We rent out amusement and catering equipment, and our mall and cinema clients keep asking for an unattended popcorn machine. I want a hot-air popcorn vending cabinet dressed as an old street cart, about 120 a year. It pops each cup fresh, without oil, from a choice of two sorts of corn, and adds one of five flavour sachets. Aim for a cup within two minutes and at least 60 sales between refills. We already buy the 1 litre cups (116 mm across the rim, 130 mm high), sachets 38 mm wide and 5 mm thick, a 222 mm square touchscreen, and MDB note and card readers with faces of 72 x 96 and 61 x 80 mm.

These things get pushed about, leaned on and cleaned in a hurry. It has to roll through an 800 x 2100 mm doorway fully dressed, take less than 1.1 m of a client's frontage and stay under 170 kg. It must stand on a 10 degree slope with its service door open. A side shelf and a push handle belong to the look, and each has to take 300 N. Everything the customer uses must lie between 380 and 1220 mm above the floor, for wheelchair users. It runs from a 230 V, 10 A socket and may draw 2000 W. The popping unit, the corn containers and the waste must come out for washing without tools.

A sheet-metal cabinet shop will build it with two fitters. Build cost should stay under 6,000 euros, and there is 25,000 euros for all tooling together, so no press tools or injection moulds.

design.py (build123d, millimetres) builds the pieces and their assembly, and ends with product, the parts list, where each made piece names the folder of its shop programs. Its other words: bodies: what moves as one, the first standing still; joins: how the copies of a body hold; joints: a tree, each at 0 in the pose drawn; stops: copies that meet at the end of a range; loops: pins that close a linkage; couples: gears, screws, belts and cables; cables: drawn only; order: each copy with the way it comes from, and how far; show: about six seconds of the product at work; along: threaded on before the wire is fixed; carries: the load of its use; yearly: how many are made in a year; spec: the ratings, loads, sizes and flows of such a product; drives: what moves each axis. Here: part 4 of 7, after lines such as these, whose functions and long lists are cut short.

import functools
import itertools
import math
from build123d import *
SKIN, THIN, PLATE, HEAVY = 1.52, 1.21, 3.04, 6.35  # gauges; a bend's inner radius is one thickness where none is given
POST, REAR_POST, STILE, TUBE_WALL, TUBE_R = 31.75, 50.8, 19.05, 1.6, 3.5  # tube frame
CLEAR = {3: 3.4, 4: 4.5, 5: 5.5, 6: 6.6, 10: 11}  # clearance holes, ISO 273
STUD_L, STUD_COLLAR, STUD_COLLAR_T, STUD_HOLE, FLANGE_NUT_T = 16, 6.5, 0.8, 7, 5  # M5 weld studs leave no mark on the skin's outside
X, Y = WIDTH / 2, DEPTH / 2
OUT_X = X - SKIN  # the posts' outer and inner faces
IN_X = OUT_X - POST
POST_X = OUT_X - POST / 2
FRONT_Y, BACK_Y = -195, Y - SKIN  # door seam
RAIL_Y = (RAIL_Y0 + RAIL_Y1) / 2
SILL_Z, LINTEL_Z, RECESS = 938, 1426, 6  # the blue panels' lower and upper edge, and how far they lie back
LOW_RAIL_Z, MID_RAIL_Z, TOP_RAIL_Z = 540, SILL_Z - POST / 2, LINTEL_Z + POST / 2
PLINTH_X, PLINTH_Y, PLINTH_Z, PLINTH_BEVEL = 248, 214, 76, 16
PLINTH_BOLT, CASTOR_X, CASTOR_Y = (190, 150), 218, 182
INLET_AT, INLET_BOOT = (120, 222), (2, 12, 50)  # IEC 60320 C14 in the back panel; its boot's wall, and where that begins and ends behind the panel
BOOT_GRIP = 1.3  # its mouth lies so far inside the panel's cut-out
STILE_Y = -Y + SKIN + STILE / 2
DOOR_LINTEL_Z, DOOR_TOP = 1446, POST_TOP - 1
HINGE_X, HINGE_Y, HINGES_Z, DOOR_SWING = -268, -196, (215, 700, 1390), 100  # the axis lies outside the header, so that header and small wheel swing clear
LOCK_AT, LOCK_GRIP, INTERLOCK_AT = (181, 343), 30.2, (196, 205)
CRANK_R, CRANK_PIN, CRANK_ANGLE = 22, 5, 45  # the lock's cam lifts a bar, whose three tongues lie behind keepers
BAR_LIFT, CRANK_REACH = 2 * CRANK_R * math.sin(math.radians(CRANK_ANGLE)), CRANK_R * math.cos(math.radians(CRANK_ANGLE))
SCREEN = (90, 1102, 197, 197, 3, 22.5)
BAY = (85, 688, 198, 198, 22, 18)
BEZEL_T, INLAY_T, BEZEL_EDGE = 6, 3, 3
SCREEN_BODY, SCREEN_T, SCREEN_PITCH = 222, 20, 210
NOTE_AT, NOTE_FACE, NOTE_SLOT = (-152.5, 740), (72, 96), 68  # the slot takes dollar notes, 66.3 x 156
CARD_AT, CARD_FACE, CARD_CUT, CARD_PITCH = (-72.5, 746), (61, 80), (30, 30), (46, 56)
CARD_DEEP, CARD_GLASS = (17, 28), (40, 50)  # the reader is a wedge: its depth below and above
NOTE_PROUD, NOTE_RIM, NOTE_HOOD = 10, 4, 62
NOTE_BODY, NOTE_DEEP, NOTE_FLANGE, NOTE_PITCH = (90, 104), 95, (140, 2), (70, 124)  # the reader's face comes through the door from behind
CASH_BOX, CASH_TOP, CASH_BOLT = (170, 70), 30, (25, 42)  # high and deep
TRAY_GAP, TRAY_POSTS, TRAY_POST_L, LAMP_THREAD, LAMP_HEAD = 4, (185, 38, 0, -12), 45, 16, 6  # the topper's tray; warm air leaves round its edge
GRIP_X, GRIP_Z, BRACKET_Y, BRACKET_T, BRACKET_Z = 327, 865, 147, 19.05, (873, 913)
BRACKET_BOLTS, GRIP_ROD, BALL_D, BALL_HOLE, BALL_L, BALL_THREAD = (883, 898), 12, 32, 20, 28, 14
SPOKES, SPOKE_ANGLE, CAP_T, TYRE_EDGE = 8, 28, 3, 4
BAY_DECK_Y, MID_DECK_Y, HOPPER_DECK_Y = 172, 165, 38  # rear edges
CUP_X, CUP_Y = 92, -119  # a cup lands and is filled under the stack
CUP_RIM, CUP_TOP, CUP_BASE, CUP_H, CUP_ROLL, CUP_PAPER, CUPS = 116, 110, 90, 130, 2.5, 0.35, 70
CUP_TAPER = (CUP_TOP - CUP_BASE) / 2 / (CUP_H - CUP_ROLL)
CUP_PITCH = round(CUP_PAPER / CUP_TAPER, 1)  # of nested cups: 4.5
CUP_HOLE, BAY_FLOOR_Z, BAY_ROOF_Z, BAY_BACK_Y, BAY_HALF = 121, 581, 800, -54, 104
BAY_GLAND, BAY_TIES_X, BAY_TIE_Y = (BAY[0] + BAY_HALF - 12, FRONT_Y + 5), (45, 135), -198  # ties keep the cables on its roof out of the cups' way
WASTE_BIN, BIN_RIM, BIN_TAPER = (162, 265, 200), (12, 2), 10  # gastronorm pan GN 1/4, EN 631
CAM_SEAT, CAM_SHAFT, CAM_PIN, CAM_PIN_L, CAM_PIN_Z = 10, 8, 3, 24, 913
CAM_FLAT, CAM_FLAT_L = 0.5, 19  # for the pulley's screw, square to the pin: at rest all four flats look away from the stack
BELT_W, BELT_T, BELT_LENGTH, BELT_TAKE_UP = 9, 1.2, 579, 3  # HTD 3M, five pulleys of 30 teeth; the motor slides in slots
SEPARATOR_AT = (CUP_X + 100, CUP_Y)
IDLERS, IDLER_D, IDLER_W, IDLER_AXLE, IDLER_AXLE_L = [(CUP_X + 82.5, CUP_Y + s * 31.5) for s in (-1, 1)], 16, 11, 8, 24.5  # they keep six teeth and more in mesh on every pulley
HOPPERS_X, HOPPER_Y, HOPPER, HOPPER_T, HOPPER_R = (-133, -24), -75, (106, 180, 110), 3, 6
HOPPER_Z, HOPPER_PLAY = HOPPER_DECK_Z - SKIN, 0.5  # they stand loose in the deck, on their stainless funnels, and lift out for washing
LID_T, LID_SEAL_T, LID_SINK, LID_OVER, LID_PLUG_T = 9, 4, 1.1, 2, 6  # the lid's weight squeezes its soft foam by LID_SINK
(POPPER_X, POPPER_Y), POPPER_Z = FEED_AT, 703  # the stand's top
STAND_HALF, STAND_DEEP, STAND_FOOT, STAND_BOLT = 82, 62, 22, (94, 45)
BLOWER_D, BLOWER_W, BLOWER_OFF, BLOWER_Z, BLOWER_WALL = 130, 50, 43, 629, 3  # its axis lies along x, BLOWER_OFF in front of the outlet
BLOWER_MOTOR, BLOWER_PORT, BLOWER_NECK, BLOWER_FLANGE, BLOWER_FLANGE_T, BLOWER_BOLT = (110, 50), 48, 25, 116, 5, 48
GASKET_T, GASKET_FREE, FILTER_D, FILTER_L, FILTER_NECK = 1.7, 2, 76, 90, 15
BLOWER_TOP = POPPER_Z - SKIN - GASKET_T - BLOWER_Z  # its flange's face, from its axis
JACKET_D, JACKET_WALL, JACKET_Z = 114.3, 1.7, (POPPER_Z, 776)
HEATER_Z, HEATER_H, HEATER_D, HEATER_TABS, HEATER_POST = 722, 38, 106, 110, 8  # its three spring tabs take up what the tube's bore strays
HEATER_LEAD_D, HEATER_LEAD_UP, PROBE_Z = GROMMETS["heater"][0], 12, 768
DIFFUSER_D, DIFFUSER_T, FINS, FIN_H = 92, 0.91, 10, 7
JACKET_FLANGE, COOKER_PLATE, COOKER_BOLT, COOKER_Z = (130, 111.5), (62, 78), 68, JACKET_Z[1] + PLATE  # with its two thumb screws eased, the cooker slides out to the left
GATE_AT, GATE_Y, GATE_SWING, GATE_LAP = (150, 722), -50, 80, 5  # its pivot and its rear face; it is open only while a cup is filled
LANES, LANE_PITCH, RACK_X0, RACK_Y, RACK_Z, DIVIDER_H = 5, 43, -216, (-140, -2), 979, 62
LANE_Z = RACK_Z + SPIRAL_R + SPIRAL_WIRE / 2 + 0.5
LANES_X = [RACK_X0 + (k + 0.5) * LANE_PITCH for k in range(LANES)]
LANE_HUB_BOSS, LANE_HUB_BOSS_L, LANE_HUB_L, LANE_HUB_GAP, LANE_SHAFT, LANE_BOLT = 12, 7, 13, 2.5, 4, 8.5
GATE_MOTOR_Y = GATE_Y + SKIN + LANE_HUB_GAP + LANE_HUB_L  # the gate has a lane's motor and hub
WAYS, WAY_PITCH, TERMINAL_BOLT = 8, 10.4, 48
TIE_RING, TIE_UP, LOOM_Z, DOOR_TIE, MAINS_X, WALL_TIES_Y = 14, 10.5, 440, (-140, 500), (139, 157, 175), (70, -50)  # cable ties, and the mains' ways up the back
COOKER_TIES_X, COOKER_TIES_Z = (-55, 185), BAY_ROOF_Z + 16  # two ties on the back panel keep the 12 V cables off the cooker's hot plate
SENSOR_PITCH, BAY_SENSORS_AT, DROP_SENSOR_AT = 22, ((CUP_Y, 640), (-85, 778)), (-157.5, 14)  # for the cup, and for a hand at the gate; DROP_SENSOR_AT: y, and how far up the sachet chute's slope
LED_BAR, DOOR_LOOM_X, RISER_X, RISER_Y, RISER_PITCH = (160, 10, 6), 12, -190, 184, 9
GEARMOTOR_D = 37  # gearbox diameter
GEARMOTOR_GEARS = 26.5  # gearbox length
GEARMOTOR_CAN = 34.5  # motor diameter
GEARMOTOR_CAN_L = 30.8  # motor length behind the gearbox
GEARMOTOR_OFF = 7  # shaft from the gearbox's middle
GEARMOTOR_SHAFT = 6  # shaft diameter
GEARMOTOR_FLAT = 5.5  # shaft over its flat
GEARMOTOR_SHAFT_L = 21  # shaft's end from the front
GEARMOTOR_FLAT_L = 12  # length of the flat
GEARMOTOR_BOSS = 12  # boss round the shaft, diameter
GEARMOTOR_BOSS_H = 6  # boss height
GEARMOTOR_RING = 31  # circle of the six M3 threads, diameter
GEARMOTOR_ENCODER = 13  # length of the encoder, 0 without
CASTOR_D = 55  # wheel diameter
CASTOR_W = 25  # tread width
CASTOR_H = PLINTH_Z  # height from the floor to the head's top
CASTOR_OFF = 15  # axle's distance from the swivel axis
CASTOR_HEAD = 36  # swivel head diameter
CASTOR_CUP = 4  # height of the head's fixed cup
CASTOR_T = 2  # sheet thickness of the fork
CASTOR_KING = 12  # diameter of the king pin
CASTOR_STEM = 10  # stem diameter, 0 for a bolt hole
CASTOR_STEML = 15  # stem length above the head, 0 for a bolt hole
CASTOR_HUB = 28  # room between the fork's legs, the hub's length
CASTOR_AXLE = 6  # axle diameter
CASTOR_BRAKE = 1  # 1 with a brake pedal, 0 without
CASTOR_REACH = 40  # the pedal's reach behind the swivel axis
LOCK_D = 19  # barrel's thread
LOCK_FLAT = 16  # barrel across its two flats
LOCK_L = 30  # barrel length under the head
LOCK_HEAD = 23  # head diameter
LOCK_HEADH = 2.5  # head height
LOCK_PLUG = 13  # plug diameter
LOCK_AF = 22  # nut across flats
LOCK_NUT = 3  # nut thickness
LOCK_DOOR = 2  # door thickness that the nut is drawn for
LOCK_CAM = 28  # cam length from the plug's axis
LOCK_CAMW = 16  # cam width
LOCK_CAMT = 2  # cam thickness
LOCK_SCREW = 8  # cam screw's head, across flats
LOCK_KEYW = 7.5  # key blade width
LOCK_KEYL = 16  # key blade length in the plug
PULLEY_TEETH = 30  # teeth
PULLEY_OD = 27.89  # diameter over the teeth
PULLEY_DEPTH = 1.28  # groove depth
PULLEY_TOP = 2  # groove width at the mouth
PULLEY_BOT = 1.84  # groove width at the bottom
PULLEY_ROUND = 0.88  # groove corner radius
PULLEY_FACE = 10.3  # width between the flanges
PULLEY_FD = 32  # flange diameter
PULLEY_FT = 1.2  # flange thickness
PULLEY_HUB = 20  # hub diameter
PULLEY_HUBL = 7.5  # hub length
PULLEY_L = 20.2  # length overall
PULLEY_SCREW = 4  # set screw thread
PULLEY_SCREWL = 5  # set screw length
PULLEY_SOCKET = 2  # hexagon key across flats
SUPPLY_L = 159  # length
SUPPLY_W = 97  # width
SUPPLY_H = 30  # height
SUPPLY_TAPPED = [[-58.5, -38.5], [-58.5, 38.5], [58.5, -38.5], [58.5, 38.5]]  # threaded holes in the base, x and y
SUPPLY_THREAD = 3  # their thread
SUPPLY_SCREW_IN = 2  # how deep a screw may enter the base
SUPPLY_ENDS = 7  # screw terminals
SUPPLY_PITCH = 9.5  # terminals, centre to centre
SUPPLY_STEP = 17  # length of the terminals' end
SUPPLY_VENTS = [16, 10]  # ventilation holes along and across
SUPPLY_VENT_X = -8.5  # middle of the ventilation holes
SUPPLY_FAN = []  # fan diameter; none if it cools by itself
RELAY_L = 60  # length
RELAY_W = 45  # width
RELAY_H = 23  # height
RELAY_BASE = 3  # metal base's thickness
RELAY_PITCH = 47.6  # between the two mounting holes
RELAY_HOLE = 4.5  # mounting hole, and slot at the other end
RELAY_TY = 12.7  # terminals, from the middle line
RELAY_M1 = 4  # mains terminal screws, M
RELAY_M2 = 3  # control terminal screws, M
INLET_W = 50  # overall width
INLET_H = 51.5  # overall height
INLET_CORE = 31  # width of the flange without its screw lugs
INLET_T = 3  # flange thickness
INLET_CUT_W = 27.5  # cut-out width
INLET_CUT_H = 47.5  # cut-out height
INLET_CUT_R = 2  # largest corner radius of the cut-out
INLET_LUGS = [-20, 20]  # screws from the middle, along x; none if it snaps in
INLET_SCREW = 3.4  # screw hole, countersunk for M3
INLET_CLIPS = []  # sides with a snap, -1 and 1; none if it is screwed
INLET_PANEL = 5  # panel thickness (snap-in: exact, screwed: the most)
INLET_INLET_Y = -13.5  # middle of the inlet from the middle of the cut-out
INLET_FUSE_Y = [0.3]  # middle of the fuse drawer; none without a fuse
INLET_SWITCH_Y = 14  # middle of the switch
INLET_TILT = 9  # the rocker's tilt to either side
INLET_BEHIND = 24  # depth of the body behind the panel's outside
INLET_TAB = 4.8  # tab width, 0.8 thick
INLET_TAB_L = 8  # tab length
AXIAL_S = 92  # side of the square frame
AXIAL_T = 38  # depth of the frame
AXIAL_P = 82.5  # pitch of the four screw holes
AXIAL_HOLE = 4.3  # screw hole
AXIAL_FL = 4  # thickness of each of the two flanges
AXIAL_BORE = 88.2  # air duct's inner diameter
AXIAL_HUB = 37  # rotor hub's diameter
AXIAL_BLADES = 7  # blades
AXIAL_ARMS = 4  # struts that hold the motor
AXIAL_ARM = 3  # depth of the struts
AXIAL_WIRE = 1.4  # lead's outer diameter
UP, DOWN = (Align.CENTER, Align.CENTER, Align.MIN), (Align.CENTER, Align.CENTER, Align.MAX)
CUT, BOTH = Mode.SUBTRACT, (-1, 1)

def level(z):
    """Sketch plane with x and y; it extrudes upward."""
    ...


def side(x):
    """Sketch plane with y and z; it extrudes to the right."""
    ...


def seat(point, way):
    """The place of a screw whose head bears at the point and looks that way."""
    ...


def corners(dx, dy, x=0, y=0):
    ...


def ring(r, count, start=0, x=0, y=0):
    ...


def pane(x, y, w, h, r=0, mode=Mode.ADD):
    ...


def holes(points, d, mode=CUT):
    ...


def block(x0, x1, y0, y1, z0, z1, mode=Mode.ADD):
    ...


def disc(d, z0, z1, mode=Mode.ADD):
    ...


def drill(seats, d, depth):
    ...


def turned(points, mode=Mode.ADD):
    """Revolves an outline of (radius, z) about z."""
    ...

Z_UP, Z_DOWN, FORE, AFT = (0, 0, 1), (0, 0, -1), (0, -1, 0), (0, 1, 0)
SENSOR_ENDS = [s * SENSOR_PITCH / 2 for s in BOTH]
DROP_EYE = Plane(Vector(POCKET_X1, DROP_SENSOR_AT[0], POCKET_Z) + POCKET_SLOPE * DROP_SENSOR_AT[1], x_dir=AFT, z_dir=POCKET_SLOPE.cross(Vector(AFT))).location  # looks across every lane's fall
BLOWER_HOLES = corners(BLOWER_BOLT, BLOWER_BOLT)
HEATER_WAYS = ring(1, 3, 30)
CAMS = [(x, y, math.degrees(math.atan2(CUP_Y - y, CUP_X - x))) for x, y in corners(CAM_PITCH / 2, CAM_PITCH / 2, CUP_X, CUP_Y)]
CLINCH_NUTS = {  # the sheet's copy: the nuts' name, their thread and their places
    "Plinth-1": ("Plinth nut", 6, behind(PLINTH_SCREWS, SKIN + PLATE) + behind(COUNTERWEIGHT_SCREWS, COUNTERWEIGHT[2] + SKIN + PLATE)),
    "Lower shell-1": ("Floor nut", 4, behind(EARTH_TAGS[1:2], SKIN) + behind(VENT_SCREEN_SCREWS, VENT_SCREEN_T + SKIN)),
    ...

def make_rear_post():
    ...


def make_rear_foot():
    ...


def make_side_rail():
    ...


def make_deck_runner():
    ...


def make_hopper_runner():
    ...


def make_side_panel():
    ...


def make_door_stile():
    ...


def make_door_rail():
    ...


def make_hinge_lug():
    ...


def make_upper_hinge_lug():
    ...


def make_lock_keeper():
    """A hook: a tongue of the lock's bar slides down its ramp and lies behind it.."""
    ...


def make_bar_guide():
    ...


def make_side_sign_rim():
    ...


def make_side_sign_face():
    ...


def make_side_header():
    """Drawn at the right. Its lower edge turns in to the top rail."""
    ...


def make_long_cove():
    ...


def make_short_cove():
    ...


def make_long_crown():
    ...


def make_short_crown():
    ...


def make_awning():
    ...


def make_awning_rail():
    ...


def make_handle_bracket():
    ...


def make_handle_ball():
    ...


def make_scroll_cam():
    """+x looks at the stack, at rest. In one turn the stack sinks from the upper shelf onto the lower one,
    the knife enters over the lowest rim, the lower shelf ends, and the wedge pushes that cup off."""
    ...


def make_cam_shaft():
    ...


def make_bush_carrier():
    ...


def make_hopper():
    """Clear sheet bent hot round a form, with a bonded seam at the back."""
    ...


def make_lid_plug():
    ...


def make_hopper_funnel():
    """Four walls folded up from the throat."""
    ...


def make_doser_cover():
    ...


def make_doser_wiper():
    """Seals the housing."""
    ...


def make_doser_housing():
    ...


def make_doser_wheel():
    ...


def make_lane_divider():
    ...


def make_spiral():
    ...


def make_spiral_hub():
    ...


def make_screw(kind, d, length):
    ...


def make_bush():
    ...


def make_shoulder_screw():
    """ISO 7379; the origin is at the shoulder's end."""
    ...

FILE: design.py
def make_grommet(hole, bore, groove, lip):
    with BuildPart() as grommet:
        disc(hole + 4, 0, lip)
        disc(hole + 4, -groove - lip, -groove)
        fillet(grommet.edges(), 0.4 * lip)
        disc(hole, -groove, 0)
        disc(bore, -groove - lip, lip, CUT)
        fillet(grommet.edges().filter_by(GeomType.CIRCLE).filter_by(lambda e: abs(e.radius - bore / 2) < 0.01), 0.2 * lip)
    return grommet.part


def make_spring_pin():
    wall = 0.6
    with BuildPart() as pin:
        disc(CAM_PIN, -CAM_PIN_L, 0)
        chamfer(pin.edges().filter_by(GeomType.CIRCLE), wall, wall / 2)
        disc(CAM_PIN - 2 * wall, -CAM_PIN_L, 0, CUT)
        block(-0.18, 0.18, -CAM_PIN, 0, -CAM_PIN_L, 0, CUT)
    return pin.part


def make_ring_terminal(across, t):
    with BuildPart() as terminal:
        disc(across, 0, t)
        block(3, 10, -across / 4, across / 4, 0, t)
        block(9, 18, -across / 4 - 0.2, across / 4 + 0.2, 0, 4.4)
        disc(4.3, 0, t, CUT)
    return terminal.part


def make_tie_mount():
    """With its cable tie; the cable runs along x."""
    with BuildPart() as mount:
        block(-9.5, 9.5, -9.5, 9.5, 0, 3.2)
        with BuildSketch(side(0)), Locations((0, TIE_UP)):
            Circle(TIE_RING / 2 + 1)
            Circle(TIE_RING / 2, mode=CUT)
        extrude(amount=1.8, both=True)
    return mount.part


# ---------------------------------------------------------------- Bought units; those on the door look toward +z
def make_touchscreen():
    with BuildPart() as screen:
        with BuildSketch():
            RectangleRounded(SCREEN_BODY, SCREEN_BODY, 5)
            holes(corners(SCREEN_PITCH / 2, SCREEN_PITCH / 2), CLEAR[4])
        extrude(amount=-2)
        with BuildSketch(level(-SCREEN_T)):
            RectangleRounded(SCREEN[2] - 1, SCREEN[3] - 1, SCREEN[4])
        extrude(amount=SCREEN_T + SKIN + BEZEL_T - 1)
    return screen.part


def make_note_reader():
    high, t = NOTE_FLANGE
    with BuildPart() as reader:
        with BuildSketch(level(-SKIN)):
            RectangleRounded(*NOTE_FACE, 4)
        extrude(amount=NOTE_PROUD + SKIN)
        fillet(reader.edges().group_by(Axis.Z)[-1], 1.5)
        with BuildSketch(level(NOTE_PROUD)):  # the labels lie sunk in a rim, above and below the hood
            for y0, y1 in ((NOTE_RIM - NOTE_FACE[1] / 2, -12), (30, NOTE_FACE[1] / 2 - NOTE_RIM)):
                pane(0, (y0 + y1) / 2, NOTE_FACE[0] - 2 * NOTE_RIM, y1 - y0, 2)
        extrude(amount=-1, mode=CUT)
        with BuildSketch(level(-SKIN)):
            RectangleRounded(NOTE_BODY[0], high, 4)
            holes(corners(NOTE_PITCH[0] / 2, NOTE_PITCH[1] / 2), STUD_HOLE)
        extrude(amount=-t)
        with BuildSketch(level(-SKIN)):
            RectangleRounded(*NOTE_BODY, 4)
        extrude(amount=SKIN - NOTE_DEEP)
        with BuildSketch(side(0)):  # the lip that leads a note in
            Polygon((-40, NOTE_PROUD - 1), (-40, NOTE_PROUD), (-9, NOTE_PROUD), (-9, 4), align=None)
        extrude(amount=NOTE_SLOT / 2, both=True, mode=CUT)
        block(-NOTE_SLOT / 2, NOTE_SLOT / 2, -9, -6, -NOTE_DEEP, NOTE_PROUD, CUT)  # the note's way to the cash box
        drill([seat((s * CASH_BOLT[0], CASH_BOLT[1], -NOTE_DEEP), Z_DOWN) for s in BOTH], 4, 8)
    return reader.part


def make_note_reader_hood():
    with BuildPart() as hood:
        for y0, y1, deep, wide in ((-2, 18, 14, NOTE_HOOD), (18, 28, 6, NOTE_HOOD - 4)):  # a round nose over the slot, and a step above it
            block(-wide / 2, wide / 2, y0, y1, NOTE_PROUD, NOTE_PROUD + deep)
            fillet(hood.edges(Select.LAST).filter_by(Axis.Y).group_by(Axis.Z)[-1], deep / 2)
        fillet(hood.faces().sort_by(Axis.Y)[0].edges().filter_by(lambda e: e.center().Z > NOTE_PROUD + 1), 4)
        chamfer(hood.faces().sort_by(Axis.Y)[-1].edges().filter_by(lambda e: e.center().Z > NOTE_PROUD + 1), 2)
    return hood.part


def make_cash_box():
    """Stacks the notes upright behind the reader, under a lock of its own.."""
    (high, deep), x, wall = CASH_BOX, NOTE_BODY[0] / 2, 1
    with BuildPart() as box:
        block(-x, x, CASH_TOP - high, CASH_TOP, -NOTE_DEEP - deep, -NOTE_DEEP)
        block(wall - x, x - wall, CASH_TOP - high + wall, CASH_TOP - wall, wall - NOTE_DEEP - deep, -NOTE_DEEP - wall, CUT)
        block(-NOTE_SLOT / 2, NOTE_SLOT / 2, -9, -6, -NOTE_DEEP - wall, -NOTE_DEEP, CUT)
        block(-x, x, CASH_TOP, NOTE_BODY[1] / 2, -NOTE_DEEP - 2, -NOTE_DEEP)
        drill([seat((s * CASH_BOLT[0], CASH_BOLT[1], -NOTE_DEEP), Z_UP) for s in BOTH], CLEAR[4], 2)
        with Locations((0, CASH_TOP - 30, -NOTE_DEEP - deep)):
            Cylinder(9, 3, align=DOWN)
    return box.part


def make_inlet_boot():
    """Covers the inlet's tabs, which stay live with the door open; the cores leave it below."""
    wall, start, end = INLET_BOOT
    with BuildPart() as boot:
        for grow, deep, mode in ((wall, end, Mode.ADD), (-BOOT_GRIP, end - wall, CUT)):  # it is stretched 5% over the inlet's body
            with BuildSketch(level(-start)):
                RectangleRounded(INLET_CUT_W + 2 * grow, INLET_CUT_H + 2 * grow, INLET_CUT_R + 0.5 + grow)
            extrude(amount=start - deep, mode=mode)
        drill([seat((0, -INLET_CUT_H / 2 - wall, 8 - end), FORE)], 9, wall + BOOT_GRIP + 1)
    return boot.part


def make_blower():
    """A bypass blower: its motor is cooled apart from the air that it moves. Drawn about its axis, the outlet toward +x."""
    half, wall, top = BLOWER_W / 2, BLOWER_WALL, BLOWER_TOP
    outlet = Plane((top, BLOWER_OFF, 0), x_dir=AFT, z_dir=(1, 0, 0))
    with BuildPart() as blower:
        disc(BLOWER_D, -half, half)
        fillet(blower.edges().filter_by(GeomType.CIRCLE), wall)
        disc(BLOWER_MOTOR[0], -half - BLOWER_MOTOR[1], -half)
        disc(BLOWER_PORT, half, half + BLOWER_NECK)
        with BuildSketch(outlet):
            Circle(BLOWER_PORT / 2 - wall / 2)
        extrude(amount=-top + 12)
        with BuildSketch(outlet):
            RectangleRounded(BLOWER_FLANGE, BLOWER_FLANGE, 8)
            holes(BLOWER_HOLES, 4)
        extrude(amount=-BLOWER_FLANGE_T)
        disc(BLOWER_D - 2 * wall, wall - half, half - wall, CUT)
        disc(BLOWER_PORT - 2 * wall, 0, half + BLOWER_NECK, CUT)
        disc(8.06, -half - 30, 0, CUT)
        with BuildSketch(outlet):
            Circle(BLOWER_PORT / 2 - wall)
        extrude(amount=-top + 18, mode=CUT)
    return blower.part


def make_blower_rotor():
    half, r = BLOWER_W / 2, BLOWER_D / 2 - 12
    with BuildPart() as rotor_:
        disc(8, -half - 29.9, 2)
        disc(2 * r, 0, 1.5)
        with BuildSketch(), PolarLocations((r + BLOWER_PORT / 2) / 2 - 1, 9):
            Rectangle(r - BLOWER_PORT / 2, 1.2, rotation=25)
        extrude(amount=half - BLOWER_WALL - 2)
    return rotor_.part


def make_air_filter():
    """Washable; its rubber neck is pushed onto the blower's inlet."""
    with BuildPart() as part:
        turned([(BLOWER_PORT / 2, 0), (BLOWER_PORT / 2 + 4, 0), (BLOWER_PORT / 2 + 4, FILTER_NECK), (FILTER_D / 2, FILTER_NECK), (FILTER_D / 2, FILTER_NECK + FILTER_L), (0, FILTER_NECK + FILTER_L),
                (0, FILTER_NECK + FILTER_L - 4), (BLOWER_PORT / 2, FILTER_NECK + FILTER_L - 4)])
    return part.part


def card_face():
    return Plane((0, 0, sum(CARD_DEEP) / 2), x_dir=(1, 0, 0), z_dir=(0, CARD_DEEP[0] - CARD_DEEP[1], CARD_FACE[1]))


def make_card_reader():
    (w, h), (glass_w, glass_h) = CARD_FACE, CARD_GLASS
    with BuildPart() as reader:
        with BuildSketch():
            RectangleRounded(w, h, 3)
            holes([(0, -h / 2 - 34)], 80)  # thumb room at the card slot
        extrude(amount=CARD_DEEP[1])
        split(bisect_by=card_face(), keep=Keep.BOTTOM)
        with BuildSketch():
            RectangleRounded(*CARD_CUT, 1)
        extrude(amount=-14)
        with BuildSketch(card_face()):
            pane(0, 2, glass_w, glass_h, 1)
            holes([(0, glass_h / 2 + 11)], 3)  # camera
            with Locations((0, glass_h / 2 + 6.5)), GridLocations(8, 0, 4, 1):  # four lamps
                SlotOverall(4.5, 1.6)
            with Locations((0, -glass_h / 2 - 3)):  # loudspeaker
                SlotOverall(8, 1.6)
        extrude(amount=-1, mode=CUT)
        block(-27, 27, -h / 2, -h / 2 + 10, 9, 11, CUT)
        drill([seat((x, y, 0), Z_DOWN) for x, y in corners(CARD_PITCH[0] / 2, CARD_PITCH[1] / 2)], 4, 6)
    return reader.part


def make_card_reader_display():
    with BuildPart() as display:
        with BuildSketch(card_face().offset(-1)):
            pane(0, 2, *[v - 0.2 for v in CARD_GLASS], 1)
        extrude(amount=1.2)
    return display.part


def make_interlock():
    """Drawn pressed in by the door. Its terminals stay live with the door open, and lie deep in their shrouds."""
    with BuildPart() as switch:
        block(-10, 10, -21, 21, -30, 0)
        disc(9, 0, LOCK_GRIP - SKIN)
        drill([seat((0, s * 15, 0), Z_UP) for s in BOTH], 3, 7)
        drill([seat((x, y, -30), Z_DOWN) for x, y in corners(5, 10)], 6, 10)
    return switch.part


def make_relay_cover():
    x, y, wall, skirt = RELAY_L / 2 + 2, RELAY_W / 2 - 0.5, 1.2, 6
    with BuildPart() as cover:
        block(-x - wall, x + wall, -y - wall, y + wall, skirt, RELAY_H + wall)
        block(-x, x, -y, y, skirt, RELAY_H, CUT)
        for s in BOTH:  # ways for the wires
            block(-2 * x, 2 * x, s * RELAY_TY - 2.5, s * RELAY_TY + 2.5, skirt, RELAY_H - 4, CUT)
    return cover.part


def make_sensor():
    with BuildPart() as sensor:
        block(-16, 16, -6, 6, -18, 0)
        disc(8, 0, 1)
        drill([seat((d, 0, 0), Z_UP) for d in SENSOR_ENDS], 3, 7)
    return sensor.part


def make_cooker_switch():
    """Drawn pressed in by the seated cooker; its long plunger keeps it off the hot plate."""
    with BuildPart() as switch:
        block(-16, 16, -6, 6, -18, 0)
        disc(6, 0, STAND_HALF + SKIN - COOKER_PLATE[0])
        drill([seat((d, 0, 0), Z_UP) for d in SENSOR_ENDS], 3, 7)
    return switch.part


def make_led_bar():
    with BuildPart() as bar:
        Box(*LED_BAR, align=UP)
        chamfer(bar.edges().filter_by(Axis.X).group_by(Axis.Z)[-1], 2)
    return bar.part


def make_topper_lamp():
    with BuildPart() as lamp:
        turned([(0, 0), (LAMP_THREAD / 2, 0), (LAMP_THREAD / 2, 8), (7, 8), (7, 72), (4, 78), (0, 78)])
        with BuildSketch():
            RegularPolygon(9.5, 6, major_radius=False)
        extrude(amount=-LAMP_HEAD)
    return lamp.part


def make_heater():
    """Four coils on a mica cross in a steel ring, with thermostat, thermal fuse and an earth terminal."""
    r = HEATER_D / 2
    with BuildPart() as heater:
        disc(HEATER_D, 0, HEATER_H)
        disc(HEATER_D - 2, 0, HEATER_H, CUT)
        with Locations((0, 0, 3)), PolarLocations(0, 2, 45, 180):
            Box(HEATER_D - 1, 1.5, HEATER_H - 6, align=UP)
        with Locations((0, 0, 12), (0, 0, 25)):
            Torus(42, 3.5)
            Torus(28, 3.5)
        disc(10, -HEATER_POST, 6)  # for the diffuser
        disc(4, -HEATER_POST, 0, CUT)
        disc(10, HEATER_H - HEATER_POST - 2, HEATER_H)  # for the guard
        disc(4, HEATER_H - HEATER_POST, HEATER_H, CUT)
        pads = [seat((a * HEATER_TABS / 2, b * HEATER_TABS / 2, HEATER_H - 8), (a, b, 0)) for a, b in HEATER_WAYS]
        with Locations(*pads):
            Cylinder(4, 6, align=DOWN)
        drill([p * Pos(0, 0, 1) for p in pads], 3, 8)
        block(-9, 9, r - 9, r - 0.9, HEATER_LEAD_UP - 9, HEATER_LEAD_UP + 9)  # terminals
        drill([seat((0, r, HEATER_LEAD_UP), AFT)], 16, 3)
    return heater.part


def make_probe():
    with BuildPart() as probe:
        with BuildSketch():
            RegularPolygon(3.5, 6, major_radius=False)
        extrude(amount=5)
        disc(3, -6, 0)
        disc(2, -16, -6)
    return probe.part


def make_lane_motor():
    with BuildPart() as motor:
        disc(25, -23, 0)  # gearhead
        disc(24.4, -54, -23)
        disc(20, -62, -54)  # encoder
        disc(7, 0, 1.8)
        disc(LANE_SHAFT + 0.06, -5, 2, CUT)
        drill([seat((0, s * LANE_BOLT, 0), Z_UP) for s in BOTH], 3, 5)
    return motor.part

def make_lane_shaft():
    with BuildPart() as shaft:
        disc(LANE_SHAFT, -4.9, 12)
        block(-2, 2, LANE_SHAFT / 2 - 0.5, 3, 3, 12, CUT)
    return shaft.part


def belt_line(grow):
    """Round the pulleys and inside the idlers, grow outside the belt's toothed face."""
    pulley, idler = PULLEY_OD / 2 + grow, grow - BELT_T - IDLER_D / 2
    wheels = [(Vector(at[:2]), r) for at, r in ((CAMS[0], pulley), (CAMS[2], pulley), (IDLERS[0], idler), (SEPARATOR_AT, pulley), (IDLERS[1], idler), (CAMS[3], pulley), (CAMS[1], pulley))]
    outs = [(b - a).normalized().rotate(Axis.Z, -math.degrees(math.acos((ra - rb) / (b - a).length))) for (a, ra), (b, rb) in zip(wheels, wheels[1:] + wheels[:1])]
    arcs = [Edge.make_three_point_arc(at + before * r, at + (before + after).normalized() * r, at + after * r) for (at, r), before, after in zip(wheels, outs[-1:] + outs, outs)]
    return Wire(arcs + [Edge.make_line(a @ 1, b @ 0) for a, b in zip(arcs, arcs[1:] + arcs[:1])])


def make_belt():
    with BuildPart() as belt:
        extrude(Face(belt_line(BELT_T), [belt_line(0)]), BELT_W, dir=Z_UP)
    return belt.part


def make_idler_axle():
    with BuildPart() as axle:
        disc(IDLER_AXLE, 0, IDLER_AXLE_L)
        disc(IDLER_AXLE + 4, 0, IDLER_AXLE_L - IDLER_W - 0.6)
        disc(5.3, 0, IDLER_AXLE_L, CUT)
    return axle.part


def make_terminal_block():
    half = WAYS * WAY_PITCH / 2 + 0.8
    with BuildPart() as terminals:
        block(-TERMINAL_BOLT - 6, TERMINAL_BOLT + 6, -12, 12, 0, 4)
        block(-half, half, -12, 12, 4, 10)
        with Locations((0, 0, 10)), GridLocations(WAY_PITCH, 0, WAYS + 1, 1):
            Box(1.6, 24, 8, align=UP)
        with Locations((0, 0, 10)), GridLocations(WAY_PITCH, 0, WAYS, 1):  # each way's brass clamp
            Box(6, 16, 6, align=UP)
        block(-half, half, -12, 12, 18, 19)  # cover
        drill([seat((s * TERMINAL_BOLT, 0, 4), Z_UP) for s in BOTH], CLEAR[4], 4)
    return terminals.part


def make_waste_bin():
    """Drawn from its rim's underside."""
    (w, d, h), (rim, rim_t) = WASTE_BIN, BIN_RIM
    with BuildPart() as bin_:
        with BuildSketch():
            RectangleRounded(w, d, 15)
        extrude(amount=rim_t)
        for wall, mode in ((0, Mode.ADD), (0.6, CUT)):
            for z, less in ((rim_t - h + wall, rim + BIN_TAPER + wall), (rim_t, rim + wall)):
                with BuildSketch(level(z)):
                    RectangleRounded(w - 2 * less, d - 2 * less, 20 - wall)
            loft(mode=mode)
    return bin_.part


# ---------------------------------------------------------------- Stock that the machine sells
def make_cup():
    """Its floor lies one nesting pitch up."""
    base, top, rim = CUP_BASE / 2, CUP_TOP / 2, CUP_RIM / 2
    mouth, upper, lower, foot = [(base - CUP_PAPER + z * CUP_TAPER, z) for z in (CUP_H, CUP_PITCH, CUP_PITCH - CUP_PAPER, 0)]
    with BuildPart() as cup:
        turned([foot, (base, 0), (top, CUP_H - CUP_ROLL), (rim, CUP_H - CUP_ROLL), (rim, CUP_H), mouth, upper, (0, upper[1]), (0, lower[1]), lower])
    return cup.part


def make_cup_stack():
    """The other cups, nested, as one body"""
    top, rim = CUP_TOP / 2, CUP_RIM / 2
    rims = [p for k in range(CUPS - 1) for z in [CUP_H + k * CUP_PITCH] for p in ((top, z - CUP_ROLL), (rim, z - CUP_ROLL), (rim, z), (top, z))]
    with BuildPart() as stack:
        turned([(0, 0), (CUP_BASE / 2, 0), *rims, (CUP_BASE / 2 - 1, rims[-1][1] - CUP_H + 3), (0, rims[-1][1] - CUP_H + 3)])
    return stack.part


def make_popcorn():
    with BuildPart() as popcorn:
        turned([(0, CUP_PITCH), (CUP_BASE / 2 - 1.2, CUP_PITCH), (CUP_TOP / 2 - 1.4, CUP_H - 2), (14, CUP_H + 36), (0, CUP_H + 36)])
        for r, count, z, size in ((39, 10, 9, 13), (27, 7, 24, 12.5), (12, 3, 39, 12)):
            with Locations(*[(x, y, CUP_H + z + 2 * (k % 3)) for k, (x, y) in enumerate(ring(r, count, r))]):
                Sphere(size)
    return popcorn.part


def make_kernel_fill(depth):
    with BuildPart() as fill:
        with BuildSketch():
            RectangleRounded(HOPPER[0] - 2 * HOPPER_T - 0.6, HOPPER[1] - 2 * HOPPER_T - 0.6, HOPPER_R)
        extrude(amount=depth)
    return fill.part


# ---------------------------------------------------------------- Catalogue units but for the castors
def make_gear_motor_spur_motor():
    end = -GEARMOTOR_GEARS - GEARMOTOR_CAN_L
    top = Align.CENTER, Align.CENTER, Align.MAX
    with BuildPart() as motor:
        with Locations((0, -GEARMOTOR_OFF, 0)):
            Cylinder(GEARMOTOR_D / 2, 3, align=top)  # front plate
            Cylinder(GEARMOTOR_D / 2 - 0.3, GEARMOTOR_GEARS, align=top)
            with Locations((0, 0, 1 - GEARMOTOR_GEARS)):
                Cylinder(GEARMOTOR_D / 2, 1, align=top)
            with Locations((0, 0, -GEARMOTOR_GEARS)):
                Cylinder(GEARMOTOR_CAN / 2, GEARMOTOR_CAN_L, align=top)
            with PolarLocations(GEARMOTOR_RING / 2, 6, 30):
                Cylinder(1.5, 6, mode=Mode.SUBTRACT)
        fillet(motor.edges().filter_by(GeomType.CIRCLE).group_by(Axis.Z)[0], 2)
        Cylinder(GEARMOTOR_BOSS / 2, GEARMOTOR_BOSS_H, align=(Align.CENTER, Align.CENTER, Align.MIN))
        Cylinder(GEARMOTOR_SHAFT / 2 + 0.03, 2 * GEARMOTOR_BOSS_H, mode=Mode.SUBTRACT)
        with Locations((0, -GEARMOTOR_OFF, end)):
            Cylinder(5, 2.5, align=top)  # rear bearing
        with Locations((-11, -GEARMOTOR_OFF, end), (11, -GEARMOTOR_OFF, end)):
            Box(0.5, 3, 6, align=top)  # terminals
        if GEARMOTOR_ENCODER:
            with Locations((0, -GEARMOTOR_OFF, end - 2.5)):
                Cylinder(GEARMOTOR_CAN / 2 - 1, 1.6, align=top)  # its board, on the rear bearing and terminals
                Cylinder(7, GEARMOTOR_ENCODER - 2.5, align=top)  # magnet on the motor's rear shaft
                with Locations((0, -11, 0)):
                    Box(15, 6, 7, align=top)  # plug for six wires
    return motor.part


def make_gear_motor_spur_shaft():
    with BuildPart() as shaft:
        with Locations((0, 0, -GEARMOTOR_BOSS_H + 0.1)):
            Cylinder(GEARMOTOR_SHAFT / 2, GEARMOTOR_SHAFT_L + GEARMOTOR_BOSS_H - 0.1, align=(Align.CENTER, Align.CENTER, Align.MIN))
        chamfer(shaft.edges().group_by(Axis.Z)[-1], 0.5)
        with Locations((0, GEARMOTOR_FLAT - GEARMOTOR_SHAFT / 2, GEARMOTOR_SHAFT_L - GEARMOTOR_FLAT_L)):
            Box(GEARMOTOR_SHAFT, GEARMOTOR_SHAFT, GEARMOTOR_FLAT_L, align=(Align.CENTER, Align.MIN, Align.MIN), mode=Mode.SUBTRACT)
    return shaft.part


def make_stem_castor_head():
    down = (Align.CENTER, Align.CENTER, Align.MAX)
    with BuildPart() as head:
        Cylinder(CASTOR_HEAD / 2, CASTOR_CUP, align=down)
        fillet(head.edges().sort_by(Axis.Z)[-1], CASTOR_CUP * 0.5)
        Cylinder(CASTOR_KING / 2, CASTOR_CUP + CASTOR_T + 2.4, align=down)
        with Locations((0, 0, -CASTOR_CUP - CASTOR_T - 0.4)):
            Cylinder(CASTOR_KING / 2 + 2.5, 2, align=down)  # the king pin's riveted end, under the fork
        Cylinder(CASTOR_STEM / 2, CASTOR_STEML, align=(Align.CENTER, Align.CENTER, Align.MIN))
        chamfer(head.edges().sort_by(Axis.Z)[-1], 1)
    return head.part


def make_stem_castor_fork():
    top = -CASTOR_CUP - 0.2
    axle = CASTOR_D / 2 - CASTOR_H
    with BuildPart() as fork:
        with BuildSketch(Plane.XY.offset(top)):
            Circle(CASTOR_HEAD / 2)
            Rectangle(CASTOR_HEAD * 0.7, CASTOR_HUB + 2 * CASTOR_T)
        extrude(amount=-CASTOR_T)
        for s in (-1, 1):  # the legs trail back to the axle
            with BuildSketch(Plane.XZ.offset(s * (CASTOR_HUB + CASTOR_T) / 2)):
                with Locations((0, top - CASTOR_T / 2)):
                    Rectangle(CASTOR_HEAD * 0.7, CASTOR_T)
                with Locations((CASTOR_OFF, axle)):
                    Circle(CASTOR_AXLE * 1.3)
                make_hull()
            extrude(amount=CASTOR_T / 2, both=True)
        if CASTOR_BRAKE:  # the pedal lies over the wheel, drawn released
            with BuildSketch(Plane.XZ):
                with Locations((CASTOR_OFF, axle)):
                    Circle(CASTOR_D / 2 + 4.5)
                    Circle(CASTOR_D / 2 + 2, mode=Mode.SUBTRACT)
                    with Locations((0, CASTOR_D / 2)):
                        Rectangle(CASTOR_D * 0.54, CASTOR_D * 0.3, mode=Mode.INTERSECT)
                with Locations((CASTOR_REACH, axle + CASTOR_D * 0.42 + 1.5)):
                    Rectangle(CASTOR_REACH - CASTOR_OFF - CASTOR_D * 0.25, 3, align=(Align.MAX, Align.MIN))
            extrude(amount=CASTOR_HUB / 2, both=True)
        with Locations(Location((CASTOR_OFF, 0, axle), (90, 0, 0))):
            Cylinder(CASTOR_AXLE / 2, CASTOR_HUB + 2 * CASTOR_T)
            Cylinder(CASTOR_AXLE * 0.85, CASTOR_HUB + 2 * CASTOR_T + CASTOR_AXLE * 0.8)  # axle heads
            Cylinder(CASTOR_AXLE * 0.85, CASTOR_HUB, mode=Mode.SUBTRACT)
            Cylinder(CASTOR_AXLE / 2, CASTOR_HUB)
        Cylinder(CASTOR_KING / 2 + 0.1, 2 * (CASTOR_CUP + CASTOR_T + 0.2), mode=Mode.SUBTRACT)
    return fork.part


def make_stem_castor_wheel():
    with BuildPart() as wheel:
        with Locations(Location((CASTOR_OFF, 0, CASTOR_D / 2 - CASTOR_H), (90, 0, 0))):
            Cylinder(CASTOR_D / 2, CASTOR_W)
            fillet(wheel.edges().filter_by(GeomType.CIRCLE), CASTOR_W * 0.2)
            Cylinder(CASTOR_D * 0.37, CASTOR_W, mode=Mode.SUBTRACT)
            Cylinder(CASTOR_D * 0.37, CASTOR_W * 0.5)  # the wheel's web, set in from the tread
            Cylinder(CASTOR_AXLE * 1.15, CASTOR_HUB - 0.4)
            Cylinder(CASTOR_AXLE / 2 + 0.1, CASTOR_HUB, mode=Mode.SUBTRACT)
    return wheel.part


def make_cam_lock_barrel():
    with BuildPart() as barrel:
        Cylinder(LOCK_D / 2, LOCK_L, align=(Align.CENTER, Align.CENTER, Align.MAX))
        Box(LOCK_D, LOCK_FLAT, 2 * LOCK_L, mode=Mode.INTERSECT)
        Cylinder(LOCK_HEAD / 2, LOCK_HEADH, align=(Align.CENTER, Align.CENTER, Align.MIN))
        chamfer(barrel.edges().group_by(Axis.Z)[-1], 0.4 * LOCK_HEADH)
        Cylinder(LOCK_PLUG / 2 + 0.05, 3 * LOCK_L, mode=Mode.SUBTRACT)
    return barrel.part


def make_cam_lock_plug():
    root = -LOCK_L - 0.2  # the cam's near side
    with BuildPart() as plug:
        with Locations((0, 0, LOCK_HEADH)):
            Cylinder(LOCK_PLUG / 2, LOCK_HEADH + LOCK_L + 0.2, align=(Align.CENTER, Align.CENTER, Align.MAX))
            Box(2.3, LOCK_KEYW + 0.3, 2 * LOCK_KEYL + 1, mode=Mode.SUBTRACT)  # keyway
        with BuildSketch(level(root - LOCK_CAMT)), Locations(Rot(0, 0, -CRANK_ANGLE) * Pos((LOCK_CAM - LOCK_CAMW / 2) / 2, 0)):
            SlotCenterToCenter(LOCK_CAM - LOCK_CAMW / 2, LOCK_CAMW)
        extrude(amount=LOCK_CAMT)
        with Locations((CRANK_REACH, -BAR_LIFT / 2, root - LOCK_CAMT)):  # the pin that works the bar
            Cylinder(CRANK_PIN / 2, 6, align=DOWN)
        with BuildSketch(Plane.XY.offset(root - 5.5)):
            RegularPolygon(LOCK_SCREW / 2, 6, major_radius=False)
        extrude(amount=5.5 - LOCK_CAMT)  # the cam's screw
    return plug.part


def make_cam_lock_nut():
    with BuildPart() as nut:
        with BuildSketch(Plane.XY.offset(-LOCK_DOOR - LOCK_NUT)):
            RegularPolygon(LOCK_AF / 2, 6, major_radius=False)
            Circle(LOCK_D / 2 + 0.05, mode=Mode.SUBTRACT)
        extrude(amount=LOCK_NUT)
    return nut.part


def make_timing_pulley_pulley(bore):
    with BuildSketch() as groove:
        Polygon((0.3, PULLEY_TOP / 2), (-PULLEY_DEPTH, PULLEY_BOT / 2), (-PULLEY_DEPTH, -PULLEY_BOT / 2), (0.3, -PULLEY_TOP / 2), align=None)
        fillet(groove.vertices().sort_by(Axis.X)[:2], PULLEY_ROUND)
    with BuildPart() as pulley:
        with Locations((0, 0, PULLEY_HUBL)):
            Cylinder(PULLEY_OD / 2 - PULLEY_DEPTH - 0.4, PULLEY_L - PULLEY_HUBL, align=(Align.CENTER, Align.CENTER, Align.MIN))
        with Locations((0, 0, PULLEY_HUBL), (0, 0, PULLEY_L - PULLEY_FT)):
            Cylinder(PULLEY_FD / 2, PULLEY_FT, align=(Align.CENTER, Align.CENTER, Align.MIN))
        Cylinder(PULLEY_HUB / 2, PULLEY_HUBL, align=(Align.CENTER, Align.CENTER, Align.MIN))
        Cylinder(bore / 2, 3 * PULLEY_L, mode=Mode.SUBTRACT)
        for turn in (0, 90):  # threaded holes for the set screws
            with Locations(Location((0, 0, PULLEY_HUBL / 2), (0, 0, turn)) * Location((0, 0, 0), (0, 90, 0))):
                Cylinder(PULLEY_SCREW / 2 + 0.03, PULLEY_HUB, align=(Align.CENTER, Align.CENTER, Align.MIN), mode=Mode.SUBTRACT)
        with BuildSketch(Plane.XY.offset(PULLEY_HUBL + PULLEY_FT)):
            Circle(PULLEY_OD / 2)
            Circle(PULLEY_OD / 2 - PULLEY_DEPTH - 0.4, mode=Mode.SUBTRACT)
            with PolarLocations(PULLEY_OD / 2, PULLEY_TEETH):
                add(groove.sketch, mode=Mode.SUBTRACT)
        extrude(amount=PULLEY_FACE)
    return pulley.part


def make_timing_pulley_set_screws(bore, flat_depth=0):
    with BuildPart() as screws:
        for turn, less in ((0, 0), (90, flat_depth)):
            start = bore / 2 - less - 0.03  # the cup points bite into the shaft
            with BuildSketch(Plane(Location((0, 0, PULLEY_HUBL / 2), (0, 0, turn)) * Location((start, 0, 0), (0, 90, 0)))):
                Circle(PULLEY_SCREW / 2)
            extrude(amount=PULLEY_SCREWL)
            with BuildSketch(Plane(Location((0, 0, PULLEY_HUBL / 2), (0, 0, turn)) * Location((start + PULLEY_SCREWL, 0, 0), (0, 90, 0)))):
                RegularPolygon(PULLEY_SOCKET / 2, 6, major_radius=False)
            extrude(amount=-PULLEY_SCREWL / 2, mode=Mode.SUBTRACT)
    return screws.part


def make_power_supply_enclosed_supply():
    edge = SUPPLY_L / 2 - SUPPLY_STEP  # the cover ends here, the terminals begin
    side = -SUPPLY_W / 2 + 3 + SUPPLY_ENDS * SUPPLY_PITCH / 2  # middle of the terminals
    low = Align.CENTER, Align.CENTER, Align.MIN
    with BuildPart() as supply:
        with Locations((-SUPPLY_STEP / 2, 0, 0)):
            Box(SUPPLY_L - SUPPLY_STEP, SUPPLY_W, SUPPLY_H, align=low)
        Box(SUPPLY_L, SUPPLY_W, 1.5, align=low)
        with Locations((edge + SUPPLY_STEP / 2 - 1, side, 0)):
            Box(SUPPLY_STEP - 2, SUPPLY_ENDS * SUPPLY_PITCH + 1.5, SUPPLY_H - 13, align=low)
        with Locations(*[(edge + SUPPLY_STEP / 2 - 1, side + (k - SUPPLY_ENDS / 2) * SUPPLY_PITCH, 0) for k in range(SUPPLY_ENDS + 1)]):
            Box(SUPPLY_STEP - 2, 1.5, SUPPLY_H - 5, align=low)
        with Locations(*[(edge + SUPPLY_STEP / 2, side + (k + 0.5 - SUPPLY_ENDS / 2) * SUPPLY_PITCH, SUPPLY_H - 13) for k in range(SUPPLY_ENDS)]):
            Cylinder(SUPPLY_PITCH * 0.35, 2.5, align=low)  # terminal screws
        with Locations(*[(edge + SUPPLY_STEP / 2, side + (k + 0.5 - SUPPLY_ENDS / 2) * SUPPLY_PITCH, SUPPLY_H - 10.5) for k in range(SUPPLY_ENDS)]):
            Box(SUPPLY_PITCH * 0.6, 1, 1.6, mode=Mode.SUBTRACT)
        with Locations(Location((edge, SUPPLY_W / 2 - 5, SUPPLY_H / 2), (0, 90, 0))):
            Cylinder(2.5, 4, align=low)  # trims the output voltage
        with Locations((SUPPLY_VENT_X, 0, SUPPLY_H)):
            with GridLocations(8, 8, *SUPPLY_VENTS):
                Cylinder(2.5, 2, mode=Mode.SUBTRACT)
        for fan in SUPPLY_FAN:
            with BuildSketch(Plane.XY.offset(SUPPLY_H)):
                with Locations((-SUPPLY_L / 2 + fan / 2 + 8, 0)):
                    for r in (1, 0.78, 0.56):
                        Circle(r * fan / 2)
                        Circle(r * fan / 2 - 4, mode=Mode.SUBTRACT)
                    Rectangle(fan, 3, mode=Mode.SUBTRACT)
                    Rectangle(3, fan, mode=Mode.SUBTRACT)
            extrude(amount=-1, mode=Mode.SUBTRACT)
        with Locations(*[(x, y, 0) for x, y in SUPPLY_TAPPED]):
            Cylinder(SUPPLY_THREAD / 2, SUPPLY_SCREW_IN, align=low, mode=Mode.SUBTRACT)
    return supply.part


def make_power_supply_enclosed_terminal_cover():
    edge = SUPPLY_L / 2 - SUPPLY_STEP
    with BuildPart() as cover:
        with Locations((edge + 0.3, -SUPPLY_W / 2 + 3 + SUPPLY_ENDS * SUPPLY_PITCH / 2, SUPPLY_H - 0.5)):
            Box(SUPPLY_STEP - 0.3, SUPPLY_ENDS * SUPPLY_PITCH + 1.5, 1.2, align=(Align.MIN, Align.CENTER, Align.MAX))
        with Locations((SUPPLY_L / 2, -SUPPLY_W / 2 + 3 + SUPPLY_ENDS * SUPPLY_PITCH / 2, SUPPLY_H - 0.5)):
            Box(1.2, SUPPLY_ENDS * SUPPLY_PITCH + 1.5, 7, align=(Align.MAX, Align.CENTER, Align.MAX))
    return cover.part


def make_solid_state_relay_base():
    with BuildPart() as base:
        with Locations((0, 0, RELAY_BASE / 2)):
            Box(RELAY_L, RELAY_W, RELAY_BASE)
        fillet(base.edges().filter_by(Axis.Z), 2)
        with Locations((-RELAY_PITCH / 2, 0, RELAY_BASE), (RELAY_PITCH / 2, 0, RELAY_BASE)):
            Hole(RELAY_HOLE / 2)
        with Locations((RELAY_PITCH / 2 + 10, 0, RELAY_BASE / 2)):
            Box(20, RELAY_HOLE, RELAY_BASE, mode=Mode.SUBTRACT)
    return base.part


def make_solid_state_relay_body():
    tall = RELAY_H - RELAY_BASE
    seat = RELAY_BASE + 0.55 * tall  # the terminals' level
    with BuildPart() as body:
        with Locations((0, 0, RELAY_BASE + tall / 2)):
            Box(RELAY_L - 1, RELAY_W - 1, tall)
        fillet(body.edges().filter_by(Axis.Z), 2)
        fillet(body.faces().sort_by(Axis.Z)[-1].edges(), 0.8)
        for end in (-1, 1):
            with Locations((end * RELAY_PITCH / 2, 0, RELAY_BASE + tall / 2)):  # room for the mounting screw's head
                Cylinder(RELAY_HOLE + 0.5, tall, mode=Mode.SUBTRACT)
            with Locations((end * (RELAY_PITCH / 2 + 10), 0, RELAY_BASE + tall / 2)):
                Box(20, 2 * RELAY_HOLE + 1, tall, mode=Mode.SUBTRACT)
            with Locations(*[(end * (RELAY_PITCH / 2 + 3), side * RELAY_TY, seat + 10) for side in (-1, 1)]):
                Box(17, 11, 20, mode=Mode.SUBTRACT)
        with Locations((8, 0, RELAY_H)):
            Cylinder(1.5, 2, mode=Mode.SUBTRACT)
    return body.part


def make_solid_state_relay_terminals():
    seat = RELAY_BASE + 0.55 * (RELAY_H - RELAY_BASE)
    with BuildPart() as terminals:
        for end, size in ((-1, RELAY_M1), (1, RELAY_M2)):
            for side in (-1, 1):
                with Locations((end * (RELAY_PITCH / 2 + 0.5), side * RELAY_TY, seat + 0.5)):
                    Box(10, 9, 1)
                with Locations((end * (RELAY_PITCH / 2 + 0.5), side * RELAY_TY, seat + 1 + 0.35 * size)):
                    Cylinder(size, 0.7 * size)
                with Locations((end * (RELAY_PITCH / 2 + 0.5), side * RELAY_TY, seat + 1 + 0.7 * size)):
                    Box(0.3 * size, 1.3 * size, 0.6 * size, mode=Mode.SUBTRACT)
                    Box(1.3 * size, 0.3 * size, 0.6 * size, mode=Mode.SUBTRACT)
    return terminals.part


def make_iec_inlet_switch_inlet():
    floor = INLET_T - 16.5  # the pins stand on it
    with BuildPart() as inlet:
        with BuildSketch():
            RectangleRounded(INLET_CORE, INLET_H, 2)
            for x in INLET_LUGS:
                with Locations((x, 0)):
                    Circle(INLET_W / 2 - abs(x))
            make_hull()
        extrude(amount=INLET_T)
        with BuildSketch():
            RectangleRounded(INLET_CUT_W - 0.4, INLET_CUT_H - 0.4, INLET_CUT_R + 0.3)
        extrude(amount=-INLET_BEHIND)
        with BuildSketch(Plane.XY.offset(INLET_T)):
            with Locations((0, INLET_INLET_Y)):
                Polygon((-12.3, -8.3), (12.3, -8.3), (12.3, 3.3), (7.3, 8.3), (-7.3, 8.3), (-12.3, 3.3), align=None)
        extrude(amount=-16.5, mode=Mode.SUBTRACT)
        with Locations((-7, INLET_INLET_Y - 2, floor - 0.5), (7, INLET_INLET_Y - 2, floor - 0.5), (0, INLET_INLET_Y + 2, floor - 0.5)):
            Box(2, 4, 15.5, align=(Align.CENTER, Align.CENTER, Align.MIN))
        with Locations((-7, INLET_INLET_Y - 2, -INLET_BEHIND), (7, INLET_INLET_Y - 2, -INLET_BEHIND), (0, INLET_INLET_Y + 2, -INLET_BEHIND), *[(x, INLET_SWITCH_Y + y, -INLET_BEHIND) for x in (-4, 4) for y in (-3.5, 3.5)]):
            Box(0.8, INLET_TAB, 2 * INLET_TAB_L)
        with Locations((0, INLET_SWITCH_Y, INLET_T)):
            Box(19.2, 13, 18, mode=Mode.SUBTRACT)  # the rocker's well
        for x in INLET_LUGS:
            with Locations((x, 0, INLET_T)):
                CounterSinkHole(INLET_SCREW / 2, 3.4, counter_sink_angle=90)
        for side in INLET_CLIPS:  # snaps that spring out behind the panel
            with BuildSketch(Plane.XZ):
                Polygon((side * (INLET_CUT_W / 2 - 0.5), -INLET_PANEL - 0.1), (side * (INLET_CUT_W / 2 + 1), -INLET_PANEL - 0.1), (side * (INLET_CUT_W / 2 - 0.5), -INLET_PANEL - 7), align=None)
            extrude(amount=4, both=True)
        for y in INLET_FUSE_Y:
            with BuildSketch(Plane.XY.offset(INLET_T)):
                with Locations((0, y)):
                    Rectangle(24, 8)
                    Rectangle(23, 7, mode=Mode.SUBTRACT)
                with Locations((0, y - 3)):
                    Rectangle(7, 2)  # notch to pull the drawer out
            extrude(amount=-1.5, mode=Mode.SUBTRACT)
    return inlet.part


def make_iec_inlet_switch_rocker():
    with BuildPart() as rocker:
        with BuildSketch(Plane.XZ):
            Polygon((-8.8, 3.2), (0, 1.8), (8.8, 3.2), (8.2, -3), (-8.2, -3), align=None)
        extrude(amount=6.3, both=True)
    return rocker.part.moved(Location((0, INLET_SWITCH_Y, INLET_T - 1), (0, -INLET_TILT, 0)))


def make_fan_frame():
    with BuildPart() as frame:
        with BuildSketch(Plane.XY, Plane.XY.offset(AXIAL_T - AXIAL_FL)):
            RectangleRounded(AXIAL_S, AXIAL_S, (AXIAL_S - AXIAL_P) * 0.42)
        extrude(amount=AXIAL_FL)
        with Locations((0, 0, AXIAL_T / 2)):
            Cylinder(AXIAL_S / 2 - 0.2, AXIAL_T)
            Cylinder(AXIAL_BORE / 2, AXIAL_T, mode=Mode.SUBTRACT)
        with Locations((0, 0, AXIAL_ARM / 2)):
            Cylinder(AXIAL_HUB / 2, AXIAL_ARM)  # motor's base, with the circuit board inside
        reach = (AXIAL_BORE + 1 - AXIAL_HUB) / 2 + 1
        for k in range(AXIAL_ARMS):
            with Locations(Location((0, 0, 0), (0, 0, 360 / AXIAL_ARMS * k - 90)) * Location((AXIAL_HUB / 2 - 1 + reach / 2, 0, AXIAL_ARM / 2))):
                Box(reach, 2 * AXIAL_WIRE + 1.4, AXIAL_ARM)
        with Locations(*[(x, y, AXIAL_T / 2) for x in (-AXIAL_P / 2, AXIAL_P / 2) for y in (-AXIAL_P / 2, AXIAL_P / 2)]):
            Cylinder(AXIAL_HOLE / 2, AXIAL_T, mode=Mode.SUBTRACT)
        with Locations((0, -AXIAL_HUB / 2 + 1 - AXIAL_S / 2, AXIAL_WIRE / 2)):
            Box(2 * AXIAL_WIRE + 0.1, AXIAL_S, AXIAL_WIRE + 0.1, mode=Mode.SUBTRACT)  # the leads' channel, out through the flange
    return frame.part


def make_fan_rotor():
    low, high = AXIAL_ARM + 0.4, AXIAL_T - 0.5
    tall, tip = high - low - 0.8, AXIAL_BORE / 2 - 0.012 * AXIAL_S - 0.1
    with BuildPart() as blade:
        for r, lean in ((AXIAL_HUB / 2 - 0.6, 48), (tip + 2, 28)):
            c, s = math.cos(math.radians(lean)), math.sin(math.radians(lean))
            half = tall / s / 2 * 0.94
            with BuildSketch(Plane((r, 0, (low + high) / 2), (0, c, s), (1, 0, 0))):
                with BuildLine():
                    ThreePointArc((-half, 0), (0, half * 0.14 + 0.5 + AXIAL_S / 150), (half, 0))
                    ThreePointArc((half, 0), (0, half * 0.14), (-half, 0))
                make_face()
        loft()
        with Locations((0, 0, (low + high) / 2)):
            Cylinder(tip, high - low, mode=Mode.INTERSECT)
    with BuildPart() as rotor:
        with Locations((0, 0, (low + high) / 2)):
            Cylinder(AXIAL_HUB / 2, high - low)
        fillet(rotor.edges().group_by(Axis.Z)[-1], AXIAL_HUB * 0.04)
        for k in range(AXIAL_BLADES):
            add(blade.part.rotate(Axis.Z, 360 / AXIAL_BLADES * k))
    return rotor.part


# ---------------------------------------------------------------- Places
def on_front(x, y, z):
    """For what is drawn looking up and hangs on a face that looks to the front."""
    return Pos(x, y, z) * Rot(90, 0, 0)


def on_side(s, x, z):
    return Rot(0, 0, 90 - 90 * s) * Plane.YZ.location * Pos(0, z, x)


def looking_in(s, y, z):
    """For the frame's tubes, whose holes look at the middle."""
    return Pos(s * POST_X, y, z) * Rot(0, 0, 90 + 90 * s)


def on_wheel(w, out):
    return on_front(w["x"], -Y - out, w["z"]) * Rot(0, 0, SPOKE_ANGLE)


def button(d, length):
    return make_screw("ISO7380", d, length)


def nuts_in(sheet):
    return CLINCH_NUTS[sheet][2]


FLIP = Rot(180, 0, 0)
POPPER, CUP_AXIS = Pos(POPPER_X, POPPER_Y, 0), Pos(CUP_X, CUP_Y, 0)
CASTORS = [Pos(x, y, PLINTH_Z) * Rot(0, 0, math.copysign(90, y)) for x, y in corners(CASTOR_X, CASTOR_Y)]
KNUCKLES = [Pos(HINGE_X, HINGE_Y, z) for z in HINGES_Z]
CAM_AXES = [Pos(x, y, 0) * Rot(0, 0, turn) for x, y, turn in CAMS]
LANE_AXES = [on_front(x, RACK_Y[1], LANE_Z) for x in LANES_X]
LANE_HUB_AT = SKIN + LANE_HUB_GAP
PANEL_SIDES = [Pos(s * (OUT_X - RECESS), RAIL_Y, 0) * Rot(0, 0, 90 - 90 * s) for s in BOTH]
LID_X, LID_Z = sum(HOPPERS_X) / 2, HOPPER_Z + HOPPER[2] - LID_SINK
GRIP_END = BRACKET_Y + BRACKET_T
BLOWER_AXIS = Plane((POPPER_X, POPPER_Y - BLOWER_OFF, BLOWER_Z), x_dir=Z_UP, z_dir=(-1, 0, 0)).location
GATE_AXIS, DIFFUSER_Z = on_front(GATE_AT[0], GATE_MOTOR_Y, GATE_AT[1]), HEATER_Z - HEATER_POST - DIFFUSER_T
HUB_SCREW = seat((0, LANE_SHAFT / 2 + 3.5, LANE_HUB_AT + LANE_HUB_BOSS_L / 2 - 0.5), AFT)
SIDES = [Rot(0, 0, 180), Pos()]  # left and right, for what is drawn at the right
GRIP_ROD_L = round(2 * (GRIP_END + BALL_THREAD))
LIGHTS = [on_front(0, HOPPER_DECK_Y - SKIN, LINTEL_Z - 16), Pos(BAY[0], FRONT_Y - 5, BAY_ROOF_Z) * FLIP,  # window, bay, side signs, front sign
          *[Pos(s * POST_X, 0, TOP_RAIL_Z + POST / 2) * Rot(0, 0, 90) for s in BOTH], Pos(0, STILE_Y, DOOR_LINTEL_Z + STILE)]
SENSORS = [*[Plane((BAY[0] + BAY_HALF + THIN, *at), x_dir=Z_UP, z_dir=(-1, 0, 0)).location for at in BAY_SENSORS_AT], DROP_EYE * Pos(0, 0, -THIN)]

TIE_MOUNTS = [Plane(at, x_dir=run, z_dir=way).location for at, run, way in (  # post, door, three on the back panel, two on the right wall, two on the bay's roof and two behind the cooker
    ((-IN_X, FRONT_Y + POST / 2, LOOM_Z), FORE, (1, 0, 0)), ((DOOR_TIE[0], -Y + SKIN, DOOR_TIE[1]), Z_UP, AFT), *[((x, BACK_Y, 530 + 22 * k), Z_UP, FORE) for k, x in enumerate(MAINS_X)],
    *[((OUT_X, y, INTERLOCK_AT[1]), AFT, (-1, 0, 0)) for y in WALL_TIES_Y], *[((x, BAY_TIE_Y, BAY_ROOF_Z + THIN), (1, 0, 0), Z_UP) for x in BAY_TIES_X],
    *[((x, BACK_Y, COOKER_TIES_Z), (1, 0, 0), FORE) for x in COOKER_TIES_X])]
HEATER_GLAND = (POPPER_X, POPPER_Y + JACKET_D / 2 - 0.2, HEATER_Z + HEATER_LEAD_UP)

if __name__ == "__main__":
    rear_foot, rear_post, side_rail, side_panel = make_rear_foot(), make_rear_post(), make_side_rail(), make_side_panel()
    castor_head, castor_fork, castor_wheel = make_stem_castor_head(), make_stem_castor_fork(), make_stem_castor_wheel()
    stile, door_rail, hinge_lug, upper_lug, hinge_pin = make_door_stile(), make_door_rail(), make_hinge_lug(), make_upper_hinge_lug(), make_shoulder_screw()
    side_header, side_sign_rim, side_sign_face = make_side_header(), make_side_sign_rim(), make_side_sign_face()
    long_cove, short_cove, long_crown, short_crown = make_long_cove(), make_short_cove(), make_long_crown(), make_short_crown()
    awning, awning_rail, bracket, ball, divider = make_awning(), make_awning_rail(), make_handle_bracket(), make_handle_ball(), make_lane_divider()
    scroll_cam, cam_shaft, carrier, bush = make_scroll_cam(), make_cam_shaft(), make_bush_carrier(), make_bush()
    cam_pulley, cam_pulley_screws = make_timing_pulley_pulley(CAM_SHAFT), make_timing_pulley_set_screws(CAM_SHAFT, CAM_FLAT)
    gearmotor, gearmotor_shaft, lane_motor, lane_shaft = make_gear_motor_spur_motor(), make_gear_motor_spur_shaft(), make_lane_motor(), make_lane_shaft()
    spiral, spiral_hub, hopper, lid_plug, funnel = make_spiral(), make_spiral_hub(), make_hopper(), make_lid_plug(), make_hopper_funnel()
    doser_cover, wiper, doser_housing, doser_wheel = make_doser_cover(), make_doser_wiper(), make_doser_housing(), make_doser_wheel()
    deck_runner, hopper_runner, keeper, bar_guide = make_deck_runner(), make_hopper_runner(), make_lock_keeper(), make_bar_guide()
